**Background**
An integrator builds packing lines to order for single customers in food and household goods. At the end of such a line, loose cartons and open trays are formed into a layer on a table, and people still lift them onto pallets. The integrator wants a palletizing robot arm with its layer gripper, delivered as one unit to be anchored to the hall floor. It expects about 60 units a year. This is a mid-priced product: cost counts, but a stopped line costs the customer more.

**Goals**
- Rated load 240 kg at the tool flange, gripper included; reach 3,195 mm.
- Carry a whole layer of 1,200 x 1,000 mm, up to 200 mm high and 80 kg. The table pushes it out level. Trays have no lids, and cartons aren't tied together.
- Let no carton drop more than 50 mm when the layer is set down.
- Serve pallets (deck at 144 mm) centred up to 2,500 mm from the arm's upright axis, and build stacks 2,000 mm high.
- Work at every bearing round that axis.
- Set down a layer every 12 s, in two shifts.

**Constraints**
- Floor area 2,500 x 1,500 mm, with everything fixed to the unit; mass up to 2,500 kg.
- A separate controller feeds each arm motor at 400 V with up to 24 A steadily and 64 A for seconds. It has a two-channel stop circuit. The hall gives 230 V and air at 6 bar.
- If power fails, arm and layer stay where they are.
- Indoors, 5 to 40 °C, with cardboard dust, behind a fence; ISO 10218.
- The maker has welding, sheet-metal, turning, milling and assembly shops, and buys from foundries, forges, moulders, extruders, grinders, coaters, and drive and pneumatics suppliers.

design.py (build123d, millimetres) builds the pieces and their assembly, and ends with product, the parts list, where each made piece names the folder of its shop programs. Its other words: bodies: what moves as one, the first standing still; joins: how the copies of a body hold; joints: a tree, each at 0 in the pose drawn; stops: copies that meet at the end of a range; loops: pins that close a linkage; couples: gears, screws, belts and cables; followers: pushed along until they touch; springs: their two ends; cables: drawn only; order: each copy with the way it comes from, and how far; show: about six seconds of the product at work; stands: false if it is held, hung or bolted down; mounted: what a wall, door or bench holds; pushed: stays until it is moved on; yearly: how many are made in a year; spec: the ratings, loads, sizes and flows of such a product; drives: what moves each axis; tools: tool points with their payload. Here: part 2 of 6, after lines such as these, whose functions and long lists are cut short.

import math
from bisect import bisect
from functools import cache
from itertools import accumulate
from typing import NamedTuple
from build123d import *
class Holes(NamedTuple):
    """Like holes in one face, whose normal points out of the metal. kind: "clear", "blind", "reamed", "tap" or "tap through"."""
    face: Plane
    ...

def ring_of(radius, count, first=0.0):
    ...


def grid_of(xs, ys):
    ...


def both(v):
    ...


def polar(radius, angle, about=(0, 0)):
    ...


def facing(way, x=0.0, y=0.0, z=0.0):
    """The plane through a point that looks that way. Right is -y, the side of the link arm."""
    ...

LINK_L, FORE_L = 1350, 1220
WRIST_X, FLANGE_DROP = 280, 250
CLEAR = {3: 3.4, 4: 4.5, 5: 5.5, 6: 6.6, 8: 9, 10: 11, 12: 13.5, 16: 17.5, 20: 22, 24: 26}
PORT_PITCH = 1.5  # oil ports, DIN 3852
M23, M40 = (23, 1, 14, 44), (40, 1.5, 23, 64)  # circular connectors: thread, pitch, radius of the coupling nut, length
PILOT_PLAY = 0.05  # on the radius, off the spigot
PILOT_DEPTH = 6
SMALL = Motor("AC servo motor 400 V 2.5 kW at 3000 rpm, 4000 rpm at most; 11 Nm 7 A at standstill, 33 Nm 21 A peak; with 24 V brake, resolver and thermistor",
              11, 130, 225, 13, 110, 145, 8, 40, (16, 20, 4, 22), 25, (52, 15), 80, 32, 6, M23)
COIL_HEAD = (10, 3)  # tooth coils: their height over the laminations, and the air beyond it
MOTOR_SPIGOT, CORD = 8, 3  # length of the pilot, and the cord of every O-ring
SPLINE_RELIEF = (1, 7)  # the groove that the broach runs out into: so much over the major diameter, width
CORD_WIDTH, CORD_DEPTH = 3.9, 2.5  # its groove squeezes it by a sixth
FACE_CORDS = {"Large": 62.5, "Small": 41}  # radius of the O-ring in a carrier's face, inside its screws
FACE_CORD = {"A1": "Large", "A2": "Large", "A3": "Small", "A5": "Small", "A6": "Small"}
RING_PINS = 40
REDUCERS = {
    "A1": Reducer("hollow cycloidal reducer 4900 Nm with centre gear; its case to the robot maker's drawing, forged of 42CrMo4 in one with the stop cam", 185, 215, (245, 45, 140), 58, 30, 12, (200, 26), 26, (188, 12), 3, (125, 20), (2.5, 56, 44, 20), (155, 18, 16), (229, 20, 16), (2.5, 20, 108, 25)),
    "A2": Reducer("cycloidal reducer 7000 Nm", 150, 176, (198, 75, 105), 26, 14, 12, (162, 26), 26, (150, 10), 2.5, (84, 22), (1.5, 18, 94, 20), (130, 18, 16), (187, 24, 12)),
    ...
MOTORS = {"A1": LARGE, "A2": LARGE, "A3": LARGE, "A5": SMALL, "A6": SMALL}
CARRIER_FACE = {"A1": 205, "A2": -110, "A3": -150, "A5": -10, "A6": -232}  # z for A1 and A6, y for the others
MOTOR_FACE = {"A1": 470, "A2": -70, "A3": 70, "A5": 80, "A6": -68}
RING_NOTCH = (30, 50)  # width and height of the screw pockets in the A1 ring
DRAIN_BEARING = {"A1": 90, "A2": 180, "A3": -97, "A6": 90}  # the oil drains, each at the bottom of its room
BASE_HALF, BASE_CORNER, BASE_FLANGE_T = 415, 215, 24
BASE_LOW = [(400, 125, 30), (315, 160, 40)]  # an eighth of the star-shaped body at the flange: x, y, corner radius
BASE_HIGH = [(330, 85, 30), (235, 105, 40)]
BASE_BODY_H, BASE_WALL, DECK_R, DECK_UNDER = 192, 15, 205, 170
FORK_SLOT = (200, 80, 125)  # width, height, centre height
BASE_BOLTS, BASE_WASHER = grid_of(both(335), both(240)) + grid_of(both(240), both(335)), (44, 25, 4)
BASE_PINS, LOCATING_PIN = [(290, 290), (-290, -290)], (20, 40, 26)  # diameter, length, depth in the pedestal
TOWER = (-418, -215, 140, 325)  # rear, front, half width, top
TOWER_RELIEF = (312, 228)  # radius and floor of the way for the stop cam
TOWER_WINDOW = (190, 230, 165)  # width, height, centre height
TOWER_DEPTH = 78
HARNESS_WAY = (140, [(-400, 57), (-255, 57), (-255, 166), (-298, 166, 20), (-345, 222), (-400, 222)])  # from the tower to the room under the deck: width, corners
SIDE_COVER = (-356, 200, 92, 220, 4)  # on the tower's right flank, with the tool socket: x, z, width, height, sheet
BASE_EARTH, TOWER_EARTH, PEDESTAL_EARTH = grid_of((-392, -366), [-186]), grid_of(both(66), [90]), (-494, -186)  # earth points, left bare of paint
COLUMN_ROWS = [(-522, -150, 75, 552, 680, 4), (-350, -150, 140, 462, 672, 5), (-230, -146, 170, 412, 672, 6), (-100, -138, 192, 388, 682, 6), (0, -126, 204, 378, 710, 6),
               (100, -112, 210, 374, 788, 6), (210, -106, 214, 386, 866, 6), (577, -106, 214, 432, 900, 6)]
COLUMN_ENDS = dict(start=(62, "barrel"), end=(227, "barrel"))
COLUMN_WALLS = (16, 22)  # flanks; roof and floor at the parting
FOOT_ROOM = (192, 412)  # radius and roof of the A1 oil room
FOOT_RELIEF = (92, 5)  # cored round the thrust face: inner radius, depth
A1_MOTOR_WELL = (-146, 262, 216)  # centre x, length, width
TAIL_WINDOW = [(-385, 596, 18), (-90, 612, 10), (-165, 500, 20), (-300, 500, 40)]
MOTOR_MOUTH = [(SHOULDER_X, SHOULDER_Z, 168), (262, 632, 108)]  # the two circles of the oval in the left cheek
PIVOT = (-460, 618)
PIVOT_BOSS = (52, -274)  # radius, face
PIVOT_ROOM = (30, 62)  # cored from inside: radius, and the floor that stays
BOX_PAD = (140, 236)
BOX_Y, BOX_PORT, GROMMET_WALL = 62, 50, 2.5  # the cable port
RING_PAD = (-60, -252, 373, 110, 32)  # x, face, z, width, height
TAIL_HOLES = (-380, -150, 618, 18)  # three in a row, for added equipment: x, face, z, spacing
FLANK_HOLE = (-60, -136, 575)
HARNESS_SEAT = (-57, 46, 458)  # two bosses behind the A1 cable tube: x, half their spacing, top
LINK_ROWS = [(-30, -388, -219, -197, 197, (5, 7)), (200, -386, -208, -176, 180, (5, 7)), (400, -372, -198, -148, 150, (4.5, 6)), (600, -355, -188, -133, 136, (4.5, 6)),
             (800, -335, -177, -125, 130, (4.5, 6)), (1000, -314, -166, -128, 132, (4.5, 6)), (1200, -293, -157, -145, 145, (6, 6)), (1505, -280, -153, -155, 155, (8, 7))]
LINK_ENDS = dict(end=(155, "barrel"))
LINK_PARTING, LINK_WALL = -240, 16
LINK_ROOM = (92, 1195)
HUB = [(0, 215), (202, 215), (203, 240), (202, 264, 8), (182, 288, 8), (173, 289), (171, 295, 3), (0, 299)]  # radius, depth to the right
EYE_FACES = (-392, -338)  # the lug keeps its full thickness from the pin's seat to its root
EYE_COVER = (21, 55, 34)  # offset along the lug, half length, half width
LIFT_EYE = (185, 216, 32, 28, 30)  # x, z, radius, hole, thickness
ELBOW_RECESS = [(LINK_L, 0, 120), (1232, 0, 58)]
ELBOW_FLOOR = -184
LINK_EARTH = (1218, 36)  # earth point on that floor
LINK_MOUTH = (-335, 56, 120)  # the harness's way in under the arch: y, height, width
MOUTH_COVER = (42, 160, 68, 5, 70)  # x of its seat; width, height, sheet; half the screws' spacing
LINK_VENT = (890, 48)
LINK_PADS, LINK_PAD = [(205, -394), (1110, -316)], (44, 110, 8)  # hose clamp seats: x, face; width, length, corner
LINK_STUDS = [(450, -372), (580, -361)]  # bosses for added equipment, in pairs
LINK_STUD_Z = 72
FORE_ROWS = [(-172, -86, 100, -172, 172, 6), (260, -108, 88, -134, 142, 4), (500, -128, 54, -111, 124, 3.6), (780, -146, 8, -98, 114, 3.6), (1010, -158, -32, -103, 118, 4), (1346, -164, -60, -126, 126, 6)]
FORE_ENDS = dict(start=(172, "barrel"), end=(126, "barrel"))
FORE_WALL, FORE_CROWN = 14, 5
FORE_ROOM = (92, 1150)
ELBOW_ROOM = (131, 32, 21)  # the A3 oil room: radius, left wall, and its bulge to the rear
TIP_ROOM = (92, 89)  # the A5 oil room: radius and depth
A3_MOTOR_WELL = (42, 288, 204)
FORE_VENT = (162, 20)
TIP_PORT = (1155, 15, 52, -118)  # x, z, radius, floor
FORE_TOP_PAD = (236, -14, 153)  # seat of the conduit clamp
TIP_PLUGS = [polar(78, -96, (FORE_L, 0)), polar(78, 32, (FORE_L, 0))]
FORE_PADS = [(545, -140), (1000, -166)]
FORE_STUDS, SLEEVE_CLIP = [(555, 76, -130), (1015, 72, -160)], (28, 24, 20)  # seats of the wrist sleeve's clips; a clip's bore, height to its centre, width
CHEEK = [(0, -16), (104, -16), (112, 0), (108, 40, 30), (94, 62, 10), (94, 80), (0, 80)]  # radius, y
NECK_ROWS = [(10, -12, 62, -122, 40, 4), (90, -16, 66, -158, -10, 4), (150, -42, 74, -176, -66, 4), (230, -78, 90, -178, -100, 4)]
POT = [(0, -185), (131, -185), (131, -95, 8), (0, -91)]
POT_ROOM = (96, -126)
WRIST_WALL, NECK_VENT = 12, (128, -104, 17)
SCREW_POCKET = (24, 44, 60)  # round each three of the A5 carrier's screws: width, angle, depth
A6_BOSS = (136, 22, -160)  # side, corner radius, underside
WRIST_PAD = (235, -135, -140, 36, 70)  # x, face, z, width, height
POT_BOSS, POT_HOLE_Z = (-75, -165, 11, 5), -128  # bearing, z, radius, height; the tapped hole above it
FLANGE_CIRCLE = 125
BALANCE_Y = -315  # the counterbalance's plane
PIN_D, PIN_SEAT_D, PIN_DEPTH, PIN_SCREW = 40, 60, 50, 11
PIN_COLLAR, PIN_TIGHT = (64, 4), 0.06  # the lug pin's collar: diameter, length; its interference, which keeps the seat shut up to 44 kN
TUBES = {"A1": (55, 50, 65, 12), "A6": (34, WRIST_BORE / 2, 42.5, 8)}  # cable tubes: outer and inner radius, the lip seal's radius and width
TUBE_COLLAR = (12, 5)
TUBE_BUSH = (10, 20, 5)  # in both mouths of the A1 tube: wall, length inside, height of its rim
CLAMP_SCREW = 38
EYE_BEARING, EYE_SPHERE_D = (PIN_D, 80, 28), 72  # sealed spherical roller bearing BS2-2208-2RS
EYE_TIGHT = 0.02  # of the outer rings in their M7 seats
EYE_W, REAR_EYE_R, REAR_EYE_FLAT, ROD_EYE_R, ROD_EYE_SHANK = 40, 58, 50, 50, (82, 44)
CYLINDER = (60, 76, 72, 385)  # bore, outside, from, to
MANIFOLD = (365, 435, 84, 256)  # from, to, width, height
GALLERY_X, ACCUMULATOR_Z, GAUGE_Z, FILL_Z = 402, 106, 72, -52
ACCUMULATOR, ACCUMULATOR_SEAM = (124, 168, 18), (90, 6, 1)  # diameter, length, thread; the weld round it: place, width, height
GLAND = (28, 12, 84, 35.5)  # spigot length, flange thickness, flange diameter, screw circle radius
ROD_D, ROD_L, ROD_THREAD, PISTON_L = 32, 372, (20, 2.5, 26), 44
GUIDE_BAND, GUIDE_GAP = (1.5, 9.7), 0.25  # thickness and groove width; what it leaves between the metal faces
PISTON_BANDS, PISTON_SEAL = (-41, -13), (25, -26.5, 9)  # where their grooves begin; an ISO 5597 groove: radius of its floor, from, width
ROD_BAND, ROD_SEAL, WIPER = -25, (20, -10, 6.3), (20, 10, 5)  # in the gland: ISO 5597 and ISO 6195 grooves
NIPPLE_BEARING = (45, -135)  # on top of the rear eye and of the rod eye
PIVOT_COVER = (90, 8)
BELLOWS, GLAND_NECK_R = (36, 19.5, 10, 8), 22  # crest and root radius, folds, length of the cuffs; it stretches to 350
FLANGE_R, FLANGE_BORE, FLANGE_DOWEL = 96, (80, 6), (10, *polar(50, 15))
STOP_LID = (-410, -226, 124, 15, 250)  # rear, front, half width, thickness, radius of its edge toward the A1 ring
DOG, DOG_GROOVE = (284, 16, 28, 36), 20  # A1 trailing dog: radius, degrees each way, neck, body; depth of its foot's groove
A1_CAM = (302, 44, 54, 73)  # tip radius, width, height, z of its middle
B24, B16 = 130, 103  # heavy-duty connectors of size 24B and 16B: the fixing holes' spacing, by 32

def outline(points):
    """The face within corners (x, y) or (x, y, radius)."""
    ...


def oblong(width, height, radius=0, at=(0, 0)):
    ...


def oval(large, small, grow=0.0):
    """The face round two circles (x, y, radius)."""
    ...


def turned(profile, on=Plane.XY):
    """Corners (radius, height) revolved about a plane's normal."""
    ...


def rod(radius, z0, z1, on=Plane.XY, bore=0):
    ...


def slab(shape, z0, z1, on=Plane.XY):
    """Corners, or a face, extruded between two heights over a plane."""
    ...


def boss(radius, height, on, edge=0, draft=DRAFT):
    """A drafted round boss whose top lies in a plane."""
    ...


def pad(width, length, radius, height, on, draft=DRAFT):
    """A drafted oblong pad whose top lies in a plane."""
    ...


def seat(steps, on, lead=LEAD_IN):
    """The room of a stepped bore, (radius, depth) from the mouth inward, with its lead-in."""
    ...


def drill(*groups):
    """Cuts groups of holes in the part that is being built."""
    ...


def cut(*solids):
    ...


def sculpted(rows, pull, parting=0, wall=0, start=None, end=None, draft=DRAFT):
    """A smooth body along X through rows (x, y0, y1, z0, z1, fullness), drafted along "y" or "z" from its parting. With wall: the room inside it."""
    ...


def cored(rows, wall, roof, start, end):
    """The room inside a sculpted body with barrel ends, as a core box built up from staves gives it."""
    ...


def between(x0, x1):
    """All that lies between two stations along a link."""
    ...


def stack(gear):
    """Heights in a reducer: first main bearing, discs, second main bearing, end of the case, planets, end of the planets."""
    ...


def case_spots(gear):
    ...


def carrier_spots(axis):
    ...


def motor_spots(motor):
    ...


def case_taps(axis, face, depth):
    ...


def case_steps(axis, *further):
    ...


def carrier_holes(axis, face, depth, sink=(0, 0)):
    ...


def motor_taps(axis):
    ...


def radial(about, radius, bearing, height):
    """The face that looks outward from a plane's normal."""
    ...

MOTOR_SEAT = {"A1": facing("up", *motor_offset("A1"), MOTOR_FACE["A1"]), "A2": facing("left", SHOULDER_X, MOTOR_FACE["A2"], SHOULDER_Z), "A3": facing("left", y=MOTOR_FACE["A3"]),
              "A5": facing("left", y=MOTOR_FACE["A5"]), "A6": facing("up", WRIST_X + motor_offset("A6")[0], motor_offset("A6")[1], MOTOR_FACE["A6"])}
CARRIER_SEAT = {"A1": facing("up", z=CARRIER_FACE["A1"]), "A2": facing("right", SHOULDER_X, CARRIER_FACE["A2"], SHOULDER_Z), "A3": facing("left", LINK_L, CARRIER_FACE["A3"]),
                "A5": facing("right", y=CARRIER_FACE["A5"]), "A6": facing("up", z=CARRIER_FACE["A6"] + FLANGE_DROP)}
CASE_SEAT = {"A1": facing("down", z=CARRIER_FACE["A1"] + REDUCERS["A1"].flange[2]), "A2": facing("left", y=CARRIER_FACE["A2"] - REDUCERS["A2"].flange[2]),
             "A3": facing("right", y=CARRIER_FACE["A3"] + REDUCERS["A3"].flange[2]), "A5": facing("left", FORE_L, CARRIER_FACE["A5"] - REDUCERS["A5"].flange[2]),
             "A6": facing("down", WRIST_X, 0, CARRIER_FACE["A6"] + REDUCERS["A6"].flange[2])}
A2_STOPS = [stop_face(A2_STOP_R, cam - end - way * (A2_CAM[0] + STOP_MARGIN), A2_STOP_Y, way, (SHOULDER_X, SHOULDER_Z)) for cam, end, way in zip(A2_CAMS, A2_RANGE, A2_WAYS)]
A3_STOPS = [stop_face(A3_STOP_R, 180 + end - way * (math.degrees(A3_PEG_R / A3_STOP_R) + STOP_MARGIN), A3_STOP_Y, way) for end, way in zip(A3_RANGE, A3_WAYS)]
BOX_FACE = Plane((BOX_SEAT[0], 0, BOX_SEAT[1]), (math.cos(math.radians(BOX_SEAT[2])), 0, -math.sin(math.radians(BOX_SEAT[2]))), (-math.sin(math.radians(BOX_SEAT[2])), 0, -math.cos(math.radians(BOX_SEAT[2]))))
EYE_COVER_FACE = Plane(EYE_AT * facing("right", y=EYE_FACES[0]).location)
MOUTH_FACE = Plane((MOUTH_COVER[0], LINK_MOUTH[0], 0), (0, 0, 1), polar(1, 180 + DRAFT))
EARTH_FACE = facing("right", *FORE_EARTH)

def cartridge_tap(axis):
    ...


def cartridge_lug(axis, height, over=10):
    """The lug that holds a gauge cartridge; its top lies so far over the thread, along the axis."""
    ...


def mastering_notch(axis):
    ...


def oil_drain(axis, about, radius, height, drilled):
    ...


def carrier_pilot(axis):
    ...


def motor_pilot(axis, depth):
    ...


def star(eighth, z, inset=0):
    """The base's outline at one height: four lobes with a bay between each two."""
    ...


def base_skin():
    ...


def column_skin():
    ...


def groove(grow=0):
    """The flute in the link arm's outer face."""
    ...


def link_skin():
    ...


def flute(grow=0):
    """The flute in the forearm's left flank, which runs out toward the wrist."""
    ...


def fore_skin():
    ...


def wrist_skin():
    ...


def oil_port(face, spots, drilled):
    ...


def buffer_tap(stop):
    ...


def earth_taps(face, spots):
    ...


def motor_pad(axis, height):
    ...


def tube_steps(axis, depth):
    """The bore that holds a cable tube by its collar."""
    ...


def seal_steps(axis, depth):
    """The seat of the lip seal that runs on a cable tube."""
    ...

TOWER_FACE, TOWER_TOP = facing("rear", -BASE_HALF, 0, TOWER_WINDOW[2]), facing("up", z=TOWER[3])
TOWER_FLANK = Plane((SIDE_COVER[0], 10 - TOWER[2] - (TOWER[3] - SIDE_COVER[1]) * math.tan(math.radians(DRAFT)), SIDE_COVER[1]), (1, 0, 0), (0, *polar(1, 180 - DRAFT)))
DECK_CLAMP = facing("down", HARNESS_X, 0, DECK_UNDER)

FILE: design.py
BASE_HOLES = {
    "carrier": carrier_holes("A1", facing("down", z=DECK_UNDER), CARRIER_FACE["A1"] - DECK_UNDER, (28, 3)),
    "floor": Holes(facing("up", z=BASE_FLANGE_T), BASE_BOLTS, CLEAR[24], BASE_FLANGE_T, sink=(48, 2)),
    "pin": Holes(facing("down"), [(x, -y) for x, y in BASE_PINS], 20, 15, "reamed", drilled=15),
    "lid": Holes(TOWER_TOP, grid_of((-386, -340), both(98)), 16, 29, "tap"),
    "box": Holes(TOWER_FACE, grid_of(both(108), both(110)), 6, 16, "tap"),
    "cartridge": cartridge_tap("A1"),
    "side cover": Holes(TOWER_FLANK, grid_of(both(SIDE_COVER[2] / 2 - 10), both(SIDE_COVER[3] / 2 - 10)), 6, 14, "tap"),
    "harness": Holes(DECK_CLAMP, grid_of([0], both(CLAMP_SCREW)), 6, 13, "tap"),
    "earth": earth_taps(facing("up", z=BASE_FLANGE_T), BASE_EARTH),
    "inner earth": earth_taps(TOWER_FACE.offset(-TOWER_DEPTH), TOWER_EARTH),
}


def dog_way(width):
    with BuildSketch() as sketch:
        SlotArc(Edge.make_three_point_arc(*(polar(DOG[0], 180 + k * DOG[1]) for k in (-1, 0, 1))), width)
    return sketch.sketch.face()


DOG_FLOOR, DOG_WAY = facing("up", z=TOWER_RELIEF[1]), dog_way(DOG[3] + 1)


@cache
def base_room():
    width, height, level = FORK_SLOT
    with BuildPart() as part:
        loft([star(BASE_LOW, -6, BASE_WALL - 9), star(BASE_HIGH, DECK_UNDER, BASE_WALL - 6)], ruled=True)
        fillet(part.edges().group_by(Axis.Z)[-1], 8)
        with PolarLocations(0, 4, 45):
            add(slab(oblong(width, height, 22, (0, level)), 150, 400, facing("front")))
        add(slab(oblong(*TOWER_WINDOW[:2], 16), -TOWER_DEPTH, 60, TOWER_FACE))
        add(slab(HARNESS_WAY[1], *both(HARNESS_WAY[0] / 2), facing("right")))
        add(slab(oblong(44, B16 - 7, 8), -60, 10, TOWER_FLANK))
    return part.part


@cache
def make_base():
    with BuildPart() as part:
        add(base_skin())
        cut(base_room(), slab(oblong(500, 500), 0, 30, TOWER_FACE))
        cut(carrier_pilot("A1"), seat(tube_steps("A1", 40), CARRIER_SEAT["A1"]), slab(DOG_WAY, -DOG_GROOVE, 1, DOG_FLOOR))
        drill(*BASE_HOLES.values())
    return part.part


PIVOT_FACE, RING_FACE = facing("right", PIVOT[0], PIVOT_BOSS[1], PIVOT[1]), facing("right", *RING_PAD[:3])
A1_STEPS = case_steps("A1", (FOOT_ROOM[0], FOOT_ROOM[1] - CASE_SEAT["A1"].origin.Z))
A2_WALL, A2_SPOT_R = MOTOR_FACE["A2"] - CARRIER_FACE["A2"], 148
COLUMN_HOLES = {
    "case": case_taps("A1", CASE_SEAT["A1"], 29),
    "A1 motor": motor_taps("A1"),
    "A2 motor": motor_taps("A2"),
    "carrier": carrier_holes("A2", MOTOR_SEAT["A2"], A2_WALL),
    "pivot": Holes(PIVOT_FACE.offset(-PIN_DEPTH), grid_of([0], both(PIN_SCREW)), 8, PIVOT_ROOM[1] - PIN_DEPTH, "tap through"),
    "bracket": Holes(RING_FACE, grid_of(both(34), [0]), 10, 18, "tap"),
    "box": Holes(BOX_FACE, grid_of(both(45), [side + k for side in both(BOX_Y) for k in both(22)]), 6, 14, "tap"),
    "port": Holes(BOX_FACE, grid_of([0], both(BOX_Y)), BOX_PORT, 62),
    "oil": oil_port(facing("left", 0, 246, 392), [(0, 0)], 58),
    "filler": Holes(facing("up", z=448), grid_of([-44], both(82)), 12, 22, "tap", drilled=40, fine=PORT_PITCH),
    "cartridge": cartridge_tap("A2"),
    "equipment": Holes(facing("right", *TAIL_HOLES[:3]), grid_of((-TAIL_HOLES[3], 0, TAIL_HOLES[3]), [0]), 8, 24, "tap through"),
    "flank": Holes(facing("right", *FLANK_HOLE), [(0, 0)], 8, 22, "tap through"),
    "harness": Holes(facing("up", z=HARNESS_SEAT[2]), grid_of(HARNESS_SEAT[:1], both(HARNESS_SEAT[1])), 6, 13, "tap"),
    **{f"buffer {k}": buffer_tap(stop) for k, stop in enumerate(A2_STOPS)},
}


@cache
def column_room():
    x, length, width = A1_MOTOR_WELL
    with BuildPart() as part:
        add(cored(COLUMN_ROWS, *COLUMN_WALLS, **COLUMN_ENDS))
        add(slab(oblong(length, width, 36, (x, 0)), MOTOR_FACE["A1"] - 6, 800))
        cut(turned([(0, 300), (236, 300), (236, 404, 30), (196, 440, 40), (0, 446)]), motor_pad("A1", 60))
        cut(boss(A2_SPOT_R, 70, MOTOR_SEAT["A2"], draft=35), pad(BOX_PAD[0] - 14, BOX_PAD[1] - 30, 12, 60, BOX_FACE.offset(-36).reverse(), 15))
        cut(*(boss(14, 12, COLUMN_HOLES["filler"].face, draft=20).moved(Pos(*spot)) for spot in COLUMN_HOLES["filler"].spots))
        cut(*(pad(44, 20, 8, 24, facing("up", x - 12, y, HARNESS_SEAT[2])) for x, y in COLUMN_HOLES["harness"].spots))
        add(boss(PIVOT_ROOM[0], 120, PIVOT_FACE.offset(-PIVOT_ROOM[1]), 6))
        add(rod(FOOT_ROOM[0], -10, FOOT_RELIEF[1], facing("up", z=FOOT_ROOM[1]), FOOT_RELIEF[0]))
        add(slab(TAIL_WINDOW, -250, 210, facing("right")))
        add(slab(oval(*MOTOR_MOUTH), -280, -100, facing("right")))
    return part.part


@cache
def make_column():
    with BuildPart() as part:
        add(column_skin())
        cut(column_room())
        cut(seat(A1_STEPS, CASE_SEAT["A1"]), seat(seal_steps("A1", 40), facing("down", z=FOOT_ROOM[1])), motor_pilot("A1", 60))
        cut(carrier_pilot("A2"), motor_pilot("A2", A2_WALL + 1), seat([(PIN_D / 2, PIN_DEPTH)], PIVOT_FACE))
        drill(*COLUMN_HOLES.values())
    return part.part


A2_STEPS = case_steps("A2", (160, 55))
LUG_STEPS = [(PIN_COLLAR[0] / 2 + 0.5, PIN_COLLAR[1]), (PIN_SEAT_D / 2, EYE_FACES[1] - EYE_FACES[0] + 2)]
LINK_HOLES = {
    "case": case_taps("A2", CASE_SEAT["A2"], 24),
    "carrier": carrier_holes("A3", facing("right", LINK_L, ELBOW_FLOOR), CARRIER_FACE["A3"] - ELBOW_FLOOR, (22, 2)),
    "sling": Holes(facing("right", LINK_L + 173, LINK_PARTING - LIFT_EYE[4] / 2), [(0, 0)], 10, LIFT_EYE[4]),
    "notch": mastering_notch("A3"),
    "drain": oil_drain("A2", facing("right"), HUB[1][0], 254, 46),
    "mouth": Holes(MOUTH_FACE, grid_of(both(MOUTH_COVER[-1]), [0]), 6, 15, "tap"),
    "cover": Holes(EYE_COVER_FACE, [(52, 0)], 8, 16, "tap"),
    "oil": oil_port(facing("right", y=-HUB[-1][1]), [(-45, 0)], 32),
    **{f"clamp {k}": Holes(facing("right", *at), grid_of([0], both(CLAMP_SCREW)), 6, 13, "tap") for k, at in enumerate(LINK_PADS)},
    **{f"equipment {k}": Holes(facing("right", *at), grid_of([0], both(LINK_STUD_Z)), 8, 10, "tap") for k, at in enumerate(LINK_STUDS)},
    "earth": earth_taps(facing("right", y=ELBOW_FLOOR), [LINK_EARTH]),
}


@cache
def link_room():
    y, height, width = LINK_MOUTH
    with BuildPart() as part:
        add(sculpted(LINK_ROWS, "y", LINK_PARTING, LINK_WALL, **LINK_ENDS))
        add(between(*LINK_ROOM), mode=Mode.INTERSECT)
        cut(boss(196, 120, facing("right", y=-300), 20, 10), groove(LINK_WALL))
        add(slab(oblong(height, width, 24, (y, 0)), -20, LINK_ROOM[0] + 30, facing("front")))
        add(slab(oval(*ELBOW_RECESS), 0, 170, facing("right", y=ELBOW_FLOOR)))
        add(rod(LINK_VENT[1] / 2, 0, 110, facing("left", LINK_VENT[0], LINK_PARTING)))
    return part.part


@cache
def make_link_arm():
    x, z, _, hole, thick = LIFT_EYE
    with BuildPart() as part:
        add(link_skin())
        cut(link_room(), rod(hole / 2, -thick, thick, facing("right", x, LINK_PARTING, z)))
        cut(rod(REDUCERS["A2"].flange[0] + 8, 0, 20, CASE_SEAT["A2"]), seat(A2_STEPS, CASE_SEAT["A2"]), carrier_pilot("A3"))
        cut(seat(LUG_STEPS, EYE_COVER_FACE), slab(oblong(2 * EYE_COVER[1] + 12, 80, 40, (EYE_COVER[0], 0)), 0, 10, EYE_COVER_FACE))
        drill(*LINK_HOLES.values())
    return part.part


A3_STEPS, A5_STEPS = case_steps("A3"), case_steps("A5")
FORE_HOLES = {
    "A3 case": case_taps("A3", CASE_SEAT["A3"], 25),
    "A5 case": case_taps("A5", CASE_SEAT["A5"], 23),
    "motor": motor_taps("A3"),
    "conduit": Holes(facing("up", *FORE_TOP_PAD), grid_of(both(CLAMP_SCREW), [0]), 6, 13, "tap"),
    "A3 oil": oil_port(MOTOR_SEAT["A3"].offset(-4), [(112, -36)], 30)._replace(sink=(24, 2)),
    "A5 oil": Holes(facing("right", y=FORE_ROWS[-1][1]), TIP_PLUGS, 12, 30, "tap", (36, 16), 62, PORT_PITCH),
    "drain": oil_drain("A3", facing("right"), FORE_ENDS["start"][0], 0, 30),
    "cartridge": cartridge_tap("A3"),
    "earth": earth_taps(EARTH_FACE, [(0, 0)]),
    **{f"clip {k}": Holes(facing("right", x, face, z), [(0, 0)], 8, 12, "tap") for k, (x, z, face) in enumerate(FORE_STUDS)},
    **{f"clamp {k}": Holes(facing("right", *at), grid_of([0], both(CLAMP_SCREW)), 6, 13, "tap") for k, at in enumerate(FORE_PADS)},
    **{f"buffer {k}": buffer_tap(stop) for k, stop in enumerate(A3_STOPS)},
}


def well_walls():
    x, length, width = A3_MOTOR_WELL
    return slab(oblong(length + 2 * FORE_WALL, width + 2 * FORE_WALL, 40, (x, 0)), -4 - FORE_WALL, 90, MOTOR_SEAT["A3"])


@cache
def fore_hollow():
    return sculpted(FORE_ROWS, "z", wall=FORE_WALL, draft=FORE_CROWN, **FORE_ENDS)


def elbow_room():
    radius, wall, bulge = ELBOW_ROOM
    with BuildPart() as part:
        add(fore_hollow())
        add(rod(radius + bulge, -52, 72, facing("left", -bulge)), mode=Mode.INTERSECT)
        add(rod(radius - 1, -70, -40, facing("left")))
        cut(well_walls(), motor_pad("A3", MOTOR_FACE["A3"] - wall))
    return part.part


def tip_room():
    x, z, radius, floor = TIP_PORT
    with BuildPart() as part:
        add(boss(TIP_ROOM[0], TIP_ROOM[1] + 6, CASE_SEAT["A5"].offset(-TIP_ROOM[1]).reverse(), 12))
        cut(boss(radius + FORE_WALL, 60, facing("left", x, floor + FORE_WALL - 1, z), 6), *(boss(24, 40, facing("left", u, -130, v), 4) for u, v in TIP_PLUGS))
    return part.part


@cache
def fore_room():
    x, length, width = A3_MOTOR_WELL
    port_x, port_z, port_r, floor = TIP_PORT
    with BuildPart() as part:
        add(fore_hollow())
        add(between(*FORE_ROOM), mode=Mode.INTERSECT)
        cut(turned([(0, -150), (176, -150), (176, -45), (148, -10), (148, 150), (0, 150)], facing("left")))
        cut(boss(120, 120, facing("right", FORE_L, floor), 10, 5), rod(TIP_ROOM[0] + FORE_WALL, -130, 0, CASE_SEAT["A5"]), well_walls(), flute(FORE_WALL - 2))
        add(slab(oblong(length, width, 36, (x, 0)), -4, 90, MOTOR_SEAT["A3"]))
        cut(motor_pad("A3", 10))
        add(rod(FORE_VENT[1], 10, MOTOR_FACE["A3"], facing("left", FORE_VENT[0])))
        add(rod(port_r, 1, 110, facing("right", port_x, floor, port_z)))
    return part.part


@cache
def make_forearm():
    with BuildPart() as part:
        add(fore_skin())
        cut(fore_room(), elbow_room(), tip_room())
        cut(rod(REDUCERS["A3"].flange[0] + 5, 0, 20, CASE_SEAT["A3"]), seat(A3_STEPS, CASE_SEAT["A3"]), motor_pilot("A3", 42))
        cut(rod(REDUCERS["A5"].flange[0] + 5, 0, 20, CASE_SEAT["A5"]), seat(A5_STEPS, CASE_SEAT["A5"]))
        drill(*FORE_HOLES.values())
    return part.part


WRIST_FACE = facing("right", *WRIST_PAD[:3])
A6_STEPS = case_steps("A6", (POT_ROOM[0], POT_ROOM[1] - CASE_SEAT["A6"].origin.Z))
A5_MOTOR_STEPS = [(SMALL.pilot_d / 2, 60), (24, MOTOR_FACE["A5"] - CARRIER_FACE["A5"] + 1)]
A6_MOTOR_STEPS = [(SMALL.pilot_d / 2, 12), (23, 28)]
WRIST_HOLES = {
    "carrier": carrier_holes("A5", MOTOR_SEAT["A5"].offset(2 - SCREW_POCKET[2]), MOTOR_FACE["A5"] - CARRIER_FACE["A5"] - SCREW_POCKET[2] + 2, (18, 2)),
    "A5 motor": motor_taps("A5"),
    "A6 motor": motor_taps("A6"),
    "case": case_taps("A6", CASE_SEAT["A6"], 17),
    "oil": oil_port(facing("up", WRIST_X, 0, POT[-1][1] - 2), grid_of(both(62), [-34]), 38),
    "clamp": Holes(WRIST_FACE, grid_of([0], both(20)), 8, 16, "tap"),
    "cartridge": cartridge_tap("A5"),
    "equipment": Holes(radial(facing("up", WRIST_X), POT[1][0], POT_BOSS[0], POT_HOLE_Z), [(0, 0)], 6, 10, "tap"),
}


def neck_room():
    x, z, radius = NECK_VENT
    with BuildPart() as part:
        add(sculpted(NECK_ROWS, "y", wall=WRIST_WALL))
        cut(rod(CHEEK[-2][0] + 2, -90, 90, facing("left")), rod(POT_ROOM[0] + 26, -200, 0, facing("up", WRIST_X)), between(196, 240))
        add(rod(radius, 30, 90, facing("left", x, 0, z)))
    return part.part


def boss_room():
    """The part of the A6 oil room in which the pinion runs."""
    side, _, under = A6_BOSS
    return slab(oblong(side - 2 * WRIST_WALL, side - 3 * WRIST_WALL, 14, (0, WRIST_WALL / 2)), under + 10 - MOTOR_FACE["A6"], -26, MOTOR_SEAT["A6"])


def screw_pockets():
    (width, angle, depth), radius = SCREW_POCKET, REDUCERS["A5"].carrier_bolts[0] + 2
    with BuildSketch() as sketch:
        for k in range(4):
            SlotArc(Edge.make_three_point_arc(*(polar(radius, 90 * k + a) for a in (-angle / 2, 0, angle / 2))), width)
    return [slab(face, -depth, 6, MOTOR_SEAT["A5"]) for face in sketch.faces()]


@cache
def make_wrist_housing():
    with BuildPart() as part:
        add(wrist_skin())
        cut(neck_room(), boss_room(), *screw_pockets())
        cut(rod(REDUCERS["A5"].flange[0] + 5, PILOT_DEPTH, 60, CARRIER_SEAT["A5"]), carrier_pilot("A5"), seat(A5_MOTOR_STEPS, MOTOR_SEAT["A5"]))
        cut(seat(A6_STEPS, CASE_SEAT["A6"]), seat(seal_steps("A6", 60), facing("down", WRIST_X, 0, POT_ROOM[1])), seat(A6_MOTOR_STEPS, MOTOR_SEAT["A6"]))
        drill(*WRIST_HOLES.values())
    return part.part


# ================================================================ reducers, bought as units
def gear_face(module, teeth, backlash=0.1):
    """Involute teeth of 20 degrees, the first on +X."""
    pitch = module * teeth / 2
    base, root, tip = pitch * math.cos(math.radians(20)), pitch - 1.25 * module, pitch + module

    def half(r):
        a = math.acos(min(1, base / r))
        return math.degrees((math.pi * module / 2 - backlash) / 2 / pitch + math.tan(math.radians(20)) - math.radians(20) - math.tan(a) + a)

    radii, edges = [max(base, root) + (tip - max(base, root)) * k / 2 for k in range(3)], []
    for k in range(teeth):
        mid = 360 * k / teeth
        for side in (-1, 1):
            edges.append(Edge.make_three_point_arc(*(polar(r, mid + side * half(r)) for r in radii)))
            if base > root:
                edges.append(Edge.make_line(polar(root, mid + side * half(root)), polar(base, mid + side * half(base))))
        edges.append(Edge.make_three_point_arc(*(polar(tip, mid + side * half(tip)) for side in (-1, 0, 1))))
        edges.append(Edge.make_three_point_arc(*(polar(root, mid + a) for a in (half(root), 180 / teeth, 360 / teeth - half(root)))))
    face = Face(Wire(edges))
    return face if face.normal_at().Z > 0 else -face


def meshed(bearing, driver_teeth, teeth):
    """The turn of a gear that stands at a bearing from one whose first tooth is on +X."""
    return bearing + 180 + 180 / teeth + bearing * driver_teeth / teeth


def cord_groove(radius, z):
    """The groove of an O-ring in a spigot."""
    return rod(radius + 1, z - CORD_WIDTH / 2, z + CORD_WIDTH / 2, bore=radius - CORD_DEPTH)


def case_cord_z(gear):
    return gear.flange[2] + 4.5


def carrier_taps(axis):
    thread = REDUCERS[axis].carrier_bolts[2]
    return Holes(facing("down"), carrier_spots(axis), thread, 26 if thread == 16 else 2 * thread, "flat")


def case_holes(axis):
    """The case's screw holes, from the flange's face on the side of the heads."""
    gear = REDUCERS[axis]
    sink = {"A1": (RING_NOTCH[0] - 2, RING_NOTCH[1]), "A6": (14, 12)}.get(axis, (0, 0))
    return Holes(facing("down", z=gear.flange[1]), case_spots(gear), CLEAR[gear.case_bolts[2]], gear.flange[2] - gear.flange[1] + 0.01, sink=sink)


def case_drain(axis):
    """An upright unit drains through its case, from just above the output seal."""
    gear = REDUCERS[axis]
    return oil_drain(axis, Plane.XY, gear.flange[0], gear.flange[1] + 10, gear.flange[0] - gear.race[0])

@cache
def make_reducer_case(axis):
    gear, z = REDUCERS[axis], stack(REDUCERS[axis])
    (flange_r, z0, z1), spigot, race, wall = gear.flange, gear.spigot_r - PILOT_PLAY, gear.race[0], gear.pins[0] + 0.6
    with BuildPart() as part:
        add(turned(list(dict.fromkeys([(race, gear.gap), (spigot - 2, gear.gap), (spigot - 2, z0), (flange_r, z0), (flange_r, z1), (spigot, z1), (spigot, z[3] - 1), (spigot - 1, z[3]),
                                       (race, z[3]), (race, z[2]), (wall, z[2]), (wall, z[1]), (race, z[1])]))))
        with PolarLocations(gear.pins[0], RING_PINS):
            cut(rod(gear.pins[1] / 2, z[1], z[2]))
        cut(cord_groove(gear.spigot_r, case_cord_z(gear)))
        drill(case_holes(axis))
        if axis == "A1":
            with PolarLocations(*gear.case_bolts[:2], 180 / gear.case_bolts[1]):
                cut(slab(oblong(60, RING_NOTCH[0], RING_NOTCH[0] / 2 - 1, (15, 0)), z0, z0 + RING_NOTCH[1]))
            tip, width, height, level = A1_CAM
            add(slab(oblong(width, height, width / 2 - 2, (0, level)), flange_r - 6, tip, facing("front")))
            fillet(part.edges().group_by(Axis.X)[-1], 12)
        if axis == "A6":
            add(cartridge_lug(axis, 26, -8))
            drill(cartridge_tap(axis))
        elif axis != "A3":
            drill(mastering_notch(axis))
        if gear.spur:
            drill(case_drain(axis))
            cut(rod(4, gear.gap + gear.seal_w, z0 + 10, facing("up", *polar(race, DRAIN_BEARING[axis]))))
    return part.part


@cache
def make_ring_pins(axis):
    """Forty pins, drawn as one set with the spacer ring that parts the discs."""
    gear, z = REDUCERS[axis], stack(REDUCERS[axis])
    with BuildPart() as part:
        add(rod(gear.pins[0], (z[1] + z[2]) / 2 - 0.4, (z[1] + z[2]) / 2 + 0.4, bore=gear.pins[0] - gear.pins[1]))
        with PolarLocations(gear.pins[0], RING_PINS):
            add(rod(gear.pins[1] / 2, z[1] + 0.5, z[2] - 0.5))
    return part.part


@cache
def make_carrier(axis):
    gear, z = REDUCERS[axis], stack(REDUCERS[axis])
    rim, race, cord = gear.carrier_r - PILOT_PLAY, gear.race[0] - gear.race[1], FACE_CORDS[FACE_CORD[axis]]
    with BuildPart() as part:
        add(turned([(gear.bore_r, 0), (rim - 1, 0), (rim, 1), (rim, z[0]), (race, z[0]), (race, z[1]), (gear.bore_r, z[1])]))
        with PolarLocations(gear.crank[0], 3, 60):
            add(rod(gear.crank[1] + 3 - gear.throw, z[1], z[2]))
        with PolarLocations(gear.crank[0], 3):
            cut(rod(gear.crank[1], z[0], z[1]))
        cut(rod(cord + CORD_WIDTH / 2, 0, CORD_DEPTH, bore=cord - CORD_WIDTH / 2))
        drill(carrier_taps(axis))
    return part.part


@cache
def make_hold_flange(axis):
    gear, z = REDUCERS[axis], stack(REDUCERS[axis])
    with BuildPart() as part:
        add(rod(gear.race[0] - gear.race[1], z[2], z[3] + 2.8, bore=gear.bore_r))
        with PolarLocations(gear.crank[0], 3):
            cut(rod(gear.crank[1], z[2], z[4]))
    return part.part


@cache
def make_disc(axis):
    gear = REDUCERS[axis]
    (circle, pin_d), points = gear.pins, []
    for k in range(12 * (RING_PINS - 1)):
        turn = 30 * k / (RING_PINS - 1)
        outward = (Vector(polar(circle, turn)) - Vector(polar(gear.throw * RING_PINS, RING_PINS * turn))).normalized()
        points.append(Vector(polar(circle, turn)) - Vector(polar(gear.throw, RING_PINS * turn)) - outward * (pin_d / 2 + 0.15))
    lobes = [Edge.make_three_point_arc(points[k - 2], points[k - 1], points[k]) for k in range(0, len(points), 2)]
    with BuildPart() as part:
        extrude(Face(Wire(lobes), [Wire.make_circle(gear.bore_r + gear.throw + 1), *(Wire.make_circle(gear.crank[1] + 4, facing("up", *spot)) for spot in ring_of(gear.crank[0], 6))]), gear.disc_t - 1, dir=(0, 0, 1))
    return part.part


@cache
def make_crank(axis):
    """Its needle and taper roller cages are drawn as part of it."""
    gear, z = REDUCERS[axis], stack(REDUCERS[axis])
    with BuildPart() as part:
        add(rod(gear.crank[1] - 0.03, z[0] + 0.2, z[5]))
        for k, side in enumerate((1, -1)):
            add(rod(gear.crank[1] + 3.97, z[1] + k * gear.disc_t + 0.2, z[1] + (k + 1) * gear.disc_t - 0.2, facing("up", side * gear.throw)))
    return part.part


@cache
def make_planet(axis):
    gear = REDUCERS[axis]
    with BuildPart() as part:
        extrude(gear_face(gear.gears[0], gear.gears[2]), gear.gears[3])
        cut(rod(gear.crank[1] - 0.03, 0, gear.gears[3]))
    return part.part


def wheel_span(gear):
    return stack(gear)[5] + 4, stack(gear)[5] + 4 + gear.spur[3]


@cache
def make_centre_gear(axis):
    """Sun and wheel in one, on a journal in the hold flange and a thrust ring under the casting."""
    gear, z = REDUCERS[axis], stack(REDUCERS[axis])
    with BuildPart() as part:
        add(rod(gear.bore_r - 0.03, z[2] + 1, z[4]))
        add(slab(gear_face(*gear.gears[:2]), z[4], wheel_span(gear)[0]))
        add(slab(gear_face(gear.spur[0], gear.spur[2]), *wheel_span(gear)))
        add(rod(TUBES[axis][2] + 9, wheel_span(gear)[1], {"A1": FOOT_ROOM, "A6": POT_ROOM}[axis][1] - CARRIER_FACE[axis] - 0.2, bore=TUBES[axis][2] + 2))
        cut(rod(TUBES[axis][0] + 0.5, 0, 300))
    return part.part


@cache
def make_bearing_ring(bore, outside, width, inner):
    """One ring of a ball bearing; the inner one carries the balls, without their cage."""
    wall, mid = (outside - bore) / 2, (outside + bore) / 4
    ball = 0.3 * min(wall, width)
    with BuildPart() as part:
        add(rod(mid - 0.6 * ball, 0, width, bore=bore / 2) if inner else rod(outside / 2, 0, width, bore=mid + 0.6 * ball))
        with Locations((0, 0, width / 2)):
            if inner:
                with PolarLocations(mid, min(32, round(2 * mid / ball))):
                    Sphere(ball - 0.03)
            else:
                Torus(mid - 0.15 * ball, 1.15 * ball, mode=Mode.SUBTRACT)
    return part.part


@cache
def make_eye_ring(inner):
    """One ring of a spherical roller bearing; the inner one is drawn in one with its rollers and seals."""
    bore, outside, width = EYE_BEARING
    with BuildPart() as part:
        add(rod(outside / 2, *both(width / 2), bore=bore / 2))
        Sphere(EYE_SPHERE_D / 2 - 0.03 * inner, mode=Mode.INTERSECT if inner else Mode.SUBTRACT)
    return part.part


def make_main_bearing(axis, inner):
    outer, width = REDUCERS[axis].race
    return make_bearing_ring(2 * (outer - width), 2 * outer, width, inner)


@cache
def make_lip_seal(shaft_r, seat_r, width):
    """z from its closed back to its lip, which faces the oil."""
    with BuildPart() as part:
        add(turned([(shaft_r + 1.5, 0), (seat_r, 0), (seat_r, width), (seat_r - 2, width), (seat_r - 2, 2), (shaft_r + 3, 2), (shaft_r + 2, width - 1), (shaft_r - 0.2, width - 2)]))
    return part.part


def make_output_seal(axis):
    return make_lip_seal(REDUCERS[axis].carrier_r, REDUCERS[axis].race[0], REDUCERS[axis].seal_w)


def make_tube_seal(axis):
    return make_lip_seal(TUBES[axis][0], *TUBES[axis][2:])


def o_ring_bore(seat_r):
    return round(2 * (seat_r - CORD + 0.25), 1)


@cache
def make_o_ring(bore):
    with BuildPart() as part:
        Torus((bore + CORD) / 2, CORD / 2)
    return part.part


# ================================================================ servo motors, bought as units
def motor_levels(motor):
    """Heights in a motor: front bearing, room for the stator, end shield, brake, resolver, cover."""
    shield = round(0.68 * motor.length)
    return 4, 8 + motor.bearing[1], shield, shield + motor.bearing[1] + 4, motor.length - 32, motor.length - 26


def motor_bore(motor):
    return round(0.45 * motor.side)


def motor_stack(motor):
    """Where the laminations begin and end. The standstill torque asks 12 kPa at most of the air gap, which a shut motor gives for long."""
    z = motor_levels(motor)
    return z[1] + sum(COIL_HEAD), z[2] - sum(COIL_HEAD)


def stator_slot(motor):
    ring = motor_bore(motor) - motor.rotor_d / 2
    return slab(oblong(ring / 2, 0.2 * motor_bore(motor), 0, (motor.rotor_d / 2 + 0.4 * ring, 0)), *motor_stack(motor))


def motor_section(motor):
    """A square whose corners are set back for the screws."""
    with BuildSketch() as sketch:
        Rectangle(motor.side - 4, motor.side - 4)
        with Locations(*ring_of(motor.circle_d / 2 + 20 * math.sqrt(2) - 1.3 * motor.thread, 4, 45)):
            RectangleRounded(40, 40, 0.9 * motor.thread, mode=Mode.SUBTRACT)
    return sketch.sketch.face()


def spline_face(motor, play=0.0):
    minor, major, key, _ = motor.spline
    with BuildSketch() as sketch:
        with PolarLocations(0, 3, angular_range=180):
            Rectangle(major + 2, key - play)
        Circle(major / 2 - play, mode=Mode.INTERSECT)
        Circle(minor / 2 - play / 2)
    return sketch.sketch.face()


def flange_holes(motor):
    return Holes(facing("up", z=motor.flange_t), motor_spots(motor), CLEAR[motor.thread], motor.flange_t)


def plug_size(motor, power):
    return motor.plug if power else M23


def socket_face(motor, power):
    """The mouth of a motor's angled socket; it looks toward the flange."""
    stand = plug_size(motor, power)[0] / 2 + 8.5
    return facing("down", motor.side / 2 + stand, stand if power else -stand, motor_levels(motor)[2] + 4)


def shaft_tap(motor):
    return Holes(facing("down", z=-motor.shaft_l), [(0, 0)], motor.end_thread, 21, "tap")


@cache
def make_motor_housing(motor):
    z = motor_levels(motor)
    with BuildPart() as part:
        extrude(outline(oblong(motor.side, motor.side, 0.19 * motor.side)), motor.flange_t)
        extrude(motor_section(motor), z[2])
        add(turned([(0, -MOTOR_SPIGOT), (motor.pilot_d / 2 - 1, -MOTOR_SPIGOT), (motor.pilot_d / 2 - PILOT_PLAY, 1 - MOTOR_SPIGOT), (motor.pilot_d / 2 - PILOT_PLAY, 0), (0, 0)]))
        cut(cord_groove(motor.pilot_d / 2, -MOTOR_SPIGOT / 2), rod(motor_bore(motor), z[1], z[2]), rod(motor.bearing[0] / 2, z[0], z[1]), rod(motor.journal_d / 2 + 1, -MOTOR_SPIGOT, z[0]))
        cut(rod(motor.journal_d / 2 + 8, -MOTOR_SPIGOT, -1))
        drill(flange_holes(motor))
    return part.part


def make_shaft_seal(motor):
    return make_lip_seal(motor.journal_d / 2, motor.journal_d / 2 + 8, MOTOR_SPIGOT - 1)


@cache
def make_stator(motor):
    with BuildPart() as part:
        add(rod(motor_bore(motor), *motor_stack(motor), bore=motor.rotor_d / 2 + 1))
        with PolarLocations(0, 12):
            cut(stator_slot(motor))
    return part.part


@cache
def make_winding(motor):
    (start, end), head = motor_stack(motor), COIL_HEAD[0]
    with BuildPart() as part:
        with PolarLocations(0, 12):
            add(stator_slot(motor))
        add([rod(motor_bore(motor) - 3, low, low + head, bore=motor.rotor_d / 2 + 2) for low in (start - head, end)])
    return part.part


@cache
def make_rotor(motor):
    z, shoulder = motor_levels(motor), motor.spline[3] - motor.shaft_l
    with BuildPart() as part:
        add(slab(spline_face(motor, 0.08), -motor.shaft_l, shoulder))
        add(rod(motor.journal_d / 2, shoulder, z[4] + 18))
        add(rod(motor.rotor_d / 2, *motor_stack(motor)))
        with PolarLocations(0.3 * motor.rotor_d, 8):  # holes in the laminations keep its inertia down
            cut(rod(0.1 * motor.rotor_d, *motor_stack(motor)))
        add(rod(motor.journal_d / 2 + 3, z[0] + motor.bearing[1], z[2]))
        drill(shaft_tap(motor))
    return part.part


@cache
def make_end_shield(motor):
    z = motor_levels(motor)
    with BuildPart() as part:
        add(slab(motor_section(motor), z[2], z[5]))
        for power in (True, False):
            mouth, d = socket_face(motor, power), plug_size(motor, power)[0]
            add([rod(d / 2, -14, 0, mouth), slab(oblong(d + 15, d + 5, 6, (-5, 0)), -d - 15, -14, mouth)])
        cut(rod(motor.bearing[0] / 2, z[2], z[3] - 4), rod(motor.journal_d / 2 + 8, z[2], z[3]), rod(motor_bore(motor) - 6, z[3], z[5]))
    return part.part


@cache
def make_brake(motor):
    """Spring-applied: pressure plate, room for the disc, armature and coil."""
    z, radius = motor_levels(motor), motor_bore(motor) - 8
    with BuildPart() as part:
        add(rod(radius, z[3], z[4], bore=motor.journal_d / 2 + 4))
        cut(rod(radius - 6, z[3] + 4, z[3] + 9.6))
    return part.part


@cache
def make_brake_disc(motor):
    z = motor_levels(motor)
    with BuildPart() as part:
        add(rod(motor_bore(motor) - 16, z[3] + 4.3, z[3] + 9.3, bore=motor.journal_d / 2))
    return part.part


@cache
def make_resolver(motor):
    z = motor_levels(motor)
    with BuildPart() as part:
        add(rod(motor.journal_d / 2 + 13, z[4], z[4] + 18, bore=motor.journal_d / 2 + 0.5))
    return part.part


@cache
def make_motor_cover(motor):
    z = motor_levels(motor)
    with BuildPart() as part:
        add(slab(motor_section(motor), z[5], motor.length - 12))
        chamfer(part.edges().group_by(Axis.Z)[-1], 3)
        add(boss(motor.journal_d / 2 + 20, 12, facing("up", z=motor.length), 4))
        cut(rod(motor_bore(motor) - 6, z[5], motor.length - 16), rod(motor.journal_d / 2 + 16, z[5], motor.length - 4))
    return part.part


@cache
def make_round_plug(size):
    """A keyed plug, with its coupling nut over the socket."""
    d, _, nut, length = size
    with BuildPart() as part:
        add(turned([(d / 2, -12), (nut, -12), (nut, 8), (nut - 2, 10), (nut - 2, length - 10), (nut - 5, length), (0, length), (0, 0), (d / 2, 0)]))
    return part.part


# ================================================================ made parts of the joints
def pinion_teeth(axis):
    """Module, teeth, and their span below the motor's flange face."""
    gear, face = REDUCERS[axis], abs(MOTOR_FACE[axis] - CARRIER_FACE[axis])
    low, high = wheel_span(gear) if gear.spur else stack(gear)[4:]
    span = (-face - high - 1, -face - low + 1) if axis in ("A2", "A5") else (low - face - 1, high - face + 1)
    return (*(gear.spur or gear.gears)[:2], *span)


def pinion_hub(axis):
    """Heights of the hub's mouth, the spline's end, the bore's floor and the hub's end."""
    motor = MOTORS[axis]
    return motor.spline[3] - motor.shaft_l, -motor.shaft_l - 1, -motor.shaft_l - 1 - SPLINE_RELIEF[1], -motor.shaft_l - 8 - 6 * (not REDUCERS[axis].spur)


def pinion_profile(axis):
    (module, teeth, low, high), (mouth, _, _, end), hub = pinion_teeth(axis), pinion_hub(axis), MOTORS[axis].hub_d / 2
    tip, shank = module * (teeth / 2 + 1), min(hub, math.floor(module * (teeth - 2.5) - 0.5) / 2)
    neck = [(shank, end - hub + shank), (hub, end)] if shank < hub else []
    return [(tip, low), (tip, high), (shank, high), *neck, (hub, mouth - 1), (hub - 1, mouth)]


def pinion_grub(axis):
    motor = MOTORS[axis]
    return Holes(facing("front", motor.hub_d / 2, 0, motor.spline[3] / 2 - motor.shaft_l), [(0, 0)], 5, (motor.hub_d - motor.spline[0]) / 2 + 1, "tap through")


def pinion_screw(axis):
    """A pinion that hangs from its motor is drawn against the shaft's shoulder by a screw through its middle."""
    size, low = MOTORS[axis].end_thread, pinion_teeth(axis)[2]
    return Holes(facing("down", z=low), [(0, 0)], CLEAR[size], pinion_hub(axis)[2] - low, sink=(2 * size - 1, size + 1))


@cache
def make_pinion(axis):
    (module, teeth, low, high), (mouth, keys, floor, _), motor = pinion_teeth(axis), pinion_hub(axis), MOTORS[axis]
    with BuildPart() as part:
        add(turned([(0, high), *pinion_profile(axis)[2:], (0, mouth)]))
        add(slab(gear_face(module, teeth), low, high))
        cut(seat([(motor.spline[0] / 2, mouth - floor)], facing("up", z=mouth), 0.5), slab(spline_face(motor), keys, mouth))
        cut(rod((motor.spline[1] + SPLINE_RELIEF[0]) / 2, floor, keys))
        drill(pinion_screw(axis) if REDUCERS[axis].spur else pinion_grub(axis))
    return part.part


def tube_profile(axis):
    """The outside of a cable tube; z = 0 is the carrier's face, which holds its collar down. The cone at its top leads the seal's lip on."""
    outer, (collar, thick) = TUBES[axis][0] - PILOT_PLAY, TUBE_COLLAR
    low, top = {"A1": (-20, 245), "A6": (-11, 140)}[axis]
    return [(outer - 1, low), (outer, low + 1), (outer, -thick), (outer + collar, -thick), (outer + collar, 0), (outer, 0), (outer, top - 6), (outer - 2, top)]


@cache
def make_cable_tube(axis):
    profile = tube_profile(axis)
    with BuildPart() as part:
        add(turned([(TUBES[axis][1], profile[0][1]), *profile, (TUBES[axis][1], profile[-1][1])]))
    return part.part


@cache
def make_tube_bush():
    """Keeps the harness off the steel."""
    (outer, inner, *_), (wall, length, rim) = TUBES["A1"], TUBE_BUSH
    with BuildPart() as part:
        add(turned([(inner - wall, -length, 6), (inner - 1, -length), (inner + 0.02, 2 - length), (inner + 0.02, 0), (outer - 2, 0), (outer - 2, rim, 2), (inner - wall, rim, wall)]))
    return part.part


FLANGE_T = CARRIER_FACE["A6"] + FLANGE_DROP
TOOL_SPOTS = ring_of(FLANGE_CIRCLE / 2, 12)
FLANGE_HOLES = {"carrier": carrier_holes("A6", facing("down"), FLANGE_T, (14, 9)), "tool": Holes(facing("down"), TOOL_SPOTS, 12, FLANGE_T, "tap through"),
                "dowel": Holes(facing("down"), [(FLANGE_DOWEL[1], -FLANGE_DOWEL[2])], FLANGE_DOWEL[0], 9, "reamed"), "notch": mastering_notch("A6")}


def chamfered(radius, z0, z1, edge=1):
    return [(radius - edge, z0), (radius, z0 + edge), (radius, z1 - edge), (radius - edge, z1)]


def solid_round(profile, bore=0, on=Plane.XY):
    return turned([(bore, profile[0][1]), *profile, (bore, profile[-1][1])], on)


FLANGE_PROFILE = chamfered(FLANGE_R, 0, FLANGE_T + PILOT_DEPTH)


@cache
def make_tool_flange():
    with BuildPart() as part:
        add(solid_round(FLANGE_PROFILE))
        cut(carrier_pilot("A6"), seat(tube_steps("A6", FLANGE_T), CARRIER_SEAT["A6"]), seat([(FLANGE_BORE[0] / 2, FLANGE_BORE[1])], facing("down")))
        drill(*FLANGE_HOLES.values())
    return part.part


LID_HOLES = Holes(TOWER_TOP.offset(STOP_LID[3]), BASE_HOLES["lid"].spots, CLEAR[16], STOP_LID[3])


@cache
def make_stop_lid():
    """The trailing dog slides in its slot and in the base's groove, so that A1 can pass half a turn each way."""
    rear, front, half, thick, edge = STOP_LID
    with BuildPart() as part:
        with BuildSketch(TOWER_TOP):
            add(outline(oblong(front - rear, 2 * half, 14, ((front + rear) / 2, 0))))
            Circle(edge, mode=Mode.SUBTRACT)
            add(dog_way(DOG[2] + 1), mode=Mode.SUBTRACT)
        extrude(amount=thick)
        drill(LID_HOLES)
    return part.part


DOG_FOOT = TOWER_RELIEF[1] - DOG_GROOVE + 1 - TOWER[3]
DOG_PROFILE = [(DOG[3] / 2 - 1, DOG_FOOT), (DOG[3] / 2, DOG_FOOT + 1), (DOG[3] / 2, -0.8), (DOG[2] / 2, -0.8), (DOG[2] / 2, STOP_LID[3] - 0.4), (DOG[2] / 2 - 0.5, STOP_LID[3] + 0.1)]
DOG_TAP = Holes(facing("up", z=DOG_PROFILE[-1][1]), [(0, 0)], 8, 18, "tap")
KEEPER = (48, 5)
KEEPER_HOLE = Holes(facing("up", z=KEEPER[1]), [(0, 0)], CLEAR[8], KEEPER[1])


@cache
def make_stop_dog():
    with BuildPart() as part:
        add(solid_round(DOG_PROFILE))
        drill(DOG_TAP)
    return part.part


@cache
def make_keeper():
    with BuildPart() as part:
        add(rod(KEEPER[0] / 2, 0, KEEPER[1]))
        drill(KEEPER_HOLE)
    return part.part


# ================================================================ counterbalance; round parts are built along their own z
EYE_SHOULDER = [((EYE_BEARING[1] - EYE_TIGHT) / 2, (EYE_W + EYE_BEARING[2]) / 2), (EYE_BEARING[1] / 2 - 3, EYE_W + 1)]
PIVOT_STAND = PIVOT_BOSS[1] - BALANCE_Y - EYE_BEARING[2] / 2  # boss face to bearing
LUG_STAND = BALANCE_Y - EYE_FACES[0] - EYE_BEARING[2] / 2
LUG_GAP, LUG_SEAT_R = BALANCE_Y - EYE_FACES[1] - EYE_BEARING[2] / 2, (PIN_SEAT_D + PIN_TIGHT) / 2
PIVOT_PIN = chamfered(PIN_D / 2 - 0.01, -PIN_DEPTH - PIVOT_STAND, EYE_BEARING[2])
LUG_PIN = [(PIN_COLLAR[0] / 2 - 1, -LUG_STAND), (PIN_COLLAR[0] / 2, 1 - LUG_STAND), (PIN_COLLAR[0] / 2, PIN_COLLAR[1] - LUG_STAND), (LUG_SEAT_R, PIN_COLLAR[1] - LUG_STAND), (LUG_SEAT_R, -LUG_GAP),
           (PIN_D / 2 + 5, 4 - LUG_GAP), (PIN_D / 2 + 3, 0), (PIN_D / 2, 0), (PIN_D / 2, EYE_BEARING[2] - 1), (PIN_D / 2 - 1, EYE_BEARING[2])]
PIVOT_SPACER = (KEEPER[0], 41, PIVOT_STAND)
PIVOT_PIN_HOLES = Holes(facing("up", z=EYE_BEARING[2]), COLUMN_HOLES["pivot"].spots, CLEAR[8], EYE_BEARING[2] - PIVOT_PIN[0][1])
LUG_PIN_HOLES = [Holes(facing("down", z=-LUG_STAND), grid_of(both(PIN_SCREW), [0]), 8, 16, "tap"), Holes(facing("up", z=EYE_BEARING[2]), [(0, 0)], 8, 16, "tap")]
PIVOT_COVER_PROFILE = [(KEEPER[0] / 2, 0), (KEEPER[0] / 2, 7), (PIVOT_COVER[0] / 2, 7), (PIVOT_COVER[0] / 2, 6 + PIVOT_COVER[1]), (PIVOT_COVER[0] / 2 - 1, 7 + PIVOT_COVER[1])]
PIVOT_COVER_HOLES = Holes(facing("up", z=PIVOT_COVER_PROFILE[-1][1]), PIVOT_PIN_HOLES.spots, CLEAR[8], PIVOT_COVER_PROFILE[-1][1])
LUG_COVER_HOLES = Holes(facing("up", z=KEEPER[1]), LUG_PIN_HOLES[0].spots + LINK_HOLES["cover"].spots, CLEAR[8], KEEPER[1])


def grease_way(radius, bearing):
    """From a nipple to the groove round an eye bearing's outer ring."""
    return Holes(radial(Plane.XY, radius, bearing, 0), [(0, 0)], 6, 8, "tap", drilled=radius - EYE_BEARING[1] / 2 + 1)


REAR_GREASE, ROD_GREASE = (grease_way(*at) for at in zip((REAR_EYE_R, ROD_EYE_R), NIPPLE_BEARING))


@cache
def make_pivot_pin():
    with BuildPart() as part:
        add(solid_round(PIVOT_PIN))
        drill(PIVOT_PIN_HOLES)
    return part.part


@cache
def make_lug_pin():
    with BuildPart() as part:
        add(solid_round(LUG_PIN))
        drill(*LUG_PIN_HOLES)
    return part.part


@cache
def make_pivot_cover():
    with BuildPart() as part:
        add(solid_round(PIVOT_COVER_PROFILE))
        drill(PIVOT_COVER_HOLES)
    return part.part


@cache
def make_lug_cover():
    with BuildPart() as part:
        extrude(outline(oblong(2 * EYE_COVER[1], 2 * EYE_COVER[2], EYE_COVER[2], (EYE_COVER[0], 0))), KEEPER[1])
        drill(LUG_COVER_HOLES)
    return part.part


@cache
def make_cylinder_eye():
    with BuildPart() as part:
        add(solid_round(chamfered(REAR_EYE_R, -EYE_W / 2, EYE_W / 2, 2)))
        cut(seat(EYE_SHOULDER, facing("up", z=EYE_W / 2)), between(REAR_EYE_FLAT, REAR_EYE_R + 1))
        drill(REAR_GREASE)
    return part.part


BOTTOM_PROFILE = [(CYLINDER[1] / 2 - 4, REAR_EYE_FLAT), (CYLINDER[1] / 2, REAR_EYE_FLAT + 4), (CYLINDER[1] / 2, CYLINDER[2]), (CYLINDER[0] / 2 - 0.1, CYLINDER[2]),
                  (CYLINDER[0] / 2 - 0.1, CYLINDER[2] + 7), (CYLINDER[0] / 2 - 1.1, CYLINDER[2] + 8)]
BOTTOM_VENT = Holes(facing("up", z=BOTTOM_PROFILE[-1][1]), [(26, 0)], 3, BOTTOM_PROFILE[-1][1] - REAR_EYE_FLAT)  # the room behind the piston breathes


@cache
def make_cylinder_bottom():
    with BuildPart() as part:
        add(solid_round(BOTTOM_PROFILE))
        drill(BOTTOM_VENT)
    return part.part


@cache
def make_cylinder_tube():
    with BuildPart() as part:
        add(rod(CYLINDER[1] / 2, *CYLINDER[2:], bore=CYLINDER[0] / 2))
    return part.part


MANIFOLD_REAR, MANIFOLD_FRONT = facing("rear", MANIFOLD[0]), facing("front", MANIFOLD[1])
GLAND_SPOTS = ring_of(GLAND[3], 6, 30)
MANIFOLD_HOLES = {
    "accumulator": Holes(MANIFOLD_REAR, grid_of([0], both(ACCUMULATOR_Z)), ACCUMULATOR[2], 20, "tap", drilled=GALLERY_X - MANIFOLD[0], fine=PORT_PITCH),
    "gland": Holes(MANIFOLD_FRONT, GLAND_SPOTS, 6, 16, "tap"),
    "gauge": Holes(facing("right", GALLERY_X, -MANIFOLD[2] / 2), [(0, GAUGE_Z), (0, FILL_Z)], 12, 16, "tap", drilled=MANIFOLD[2] / 2, fine=PORT_PITCH),
    **{f"gallery {way}": Holes(facing(way, GALLERY_X, 0, side * MANIFOLD[3] / 2), [(0, 0)], 12, 14, "tap", drilled=MANIFOLD[3] / 2 - 26, fine=PORT_PITCH) for way, side in (("up", 1), ("down", -1))},
}


@cache
def make_manifold():
    length = MANIFOLD[1] - MANIFOLD[0]
    with BuildPart() as part:
        add(slab(oblong(*MANIFOLD[2:], 16), -length, 0, MANIFOLD_FRONT))
        cut(seat([(CYLINDER[1] / 2 + 0.1, CYLINDER[3] - MANIFOLD[0])], MANIFOLD_REAR), seat([(CYLINDER[0] / 2, length)], MANIFOLD_FRONT))
        drill(*MANIFOLD_HOLES.values())
    return part.part


GLAND_PROFILE = [(CYLINDER[0] / 2 - 1, -GLAND[0]), (CYLINDER[0] / 2 - 0.03, 2 - GLAND[0]), (CYLINDER[0] / 2 - 0.03, 0), (GLAND[2] / 2, 0), (GLAND[2] / 2, GLAND[1] - 1), (GLAND[2] / 2 - 1, GLAND[1]),
                 (GLAND_NECK_R, GLAND[1]), (GLAND_NECK_R, GLAND[1] + BELLOWS[3] - 1), (GLAND_NECK_R - 1, GLAND[1] + BELLOWS[3])]
GLAND_HOLES = Holes(facing("up", z=GLAND[1]), GLAND_SPOTS, CLEAR[6], GLAND[1], sink=(10.5, 6))
GLAND_CORD = -16
GLAND_GROOVES = [(ROD_D / 2 + GUIDE_BAND[0], ROD_BAND, GUIDE_BAND[1]), ROD_SEAL, WIPER]
PISTON_GROOVES = [*((CYLINDER[0] / 2 - GUIDE_BAND[0], z, GUIDE_BAND[1]) for z in PISTON_BANDS), PISTON_SEAL]
PISTON_PINS = Holes(facing("down", z=-PISTON_L), grid_of(both(18), [0]), 6, 6, "blind")  # for a pin spanner
PISTON_PROFILE = chamfered(CYLINDER[0] / 2 - GUIDE_GAP, -PISTON_L, 0)
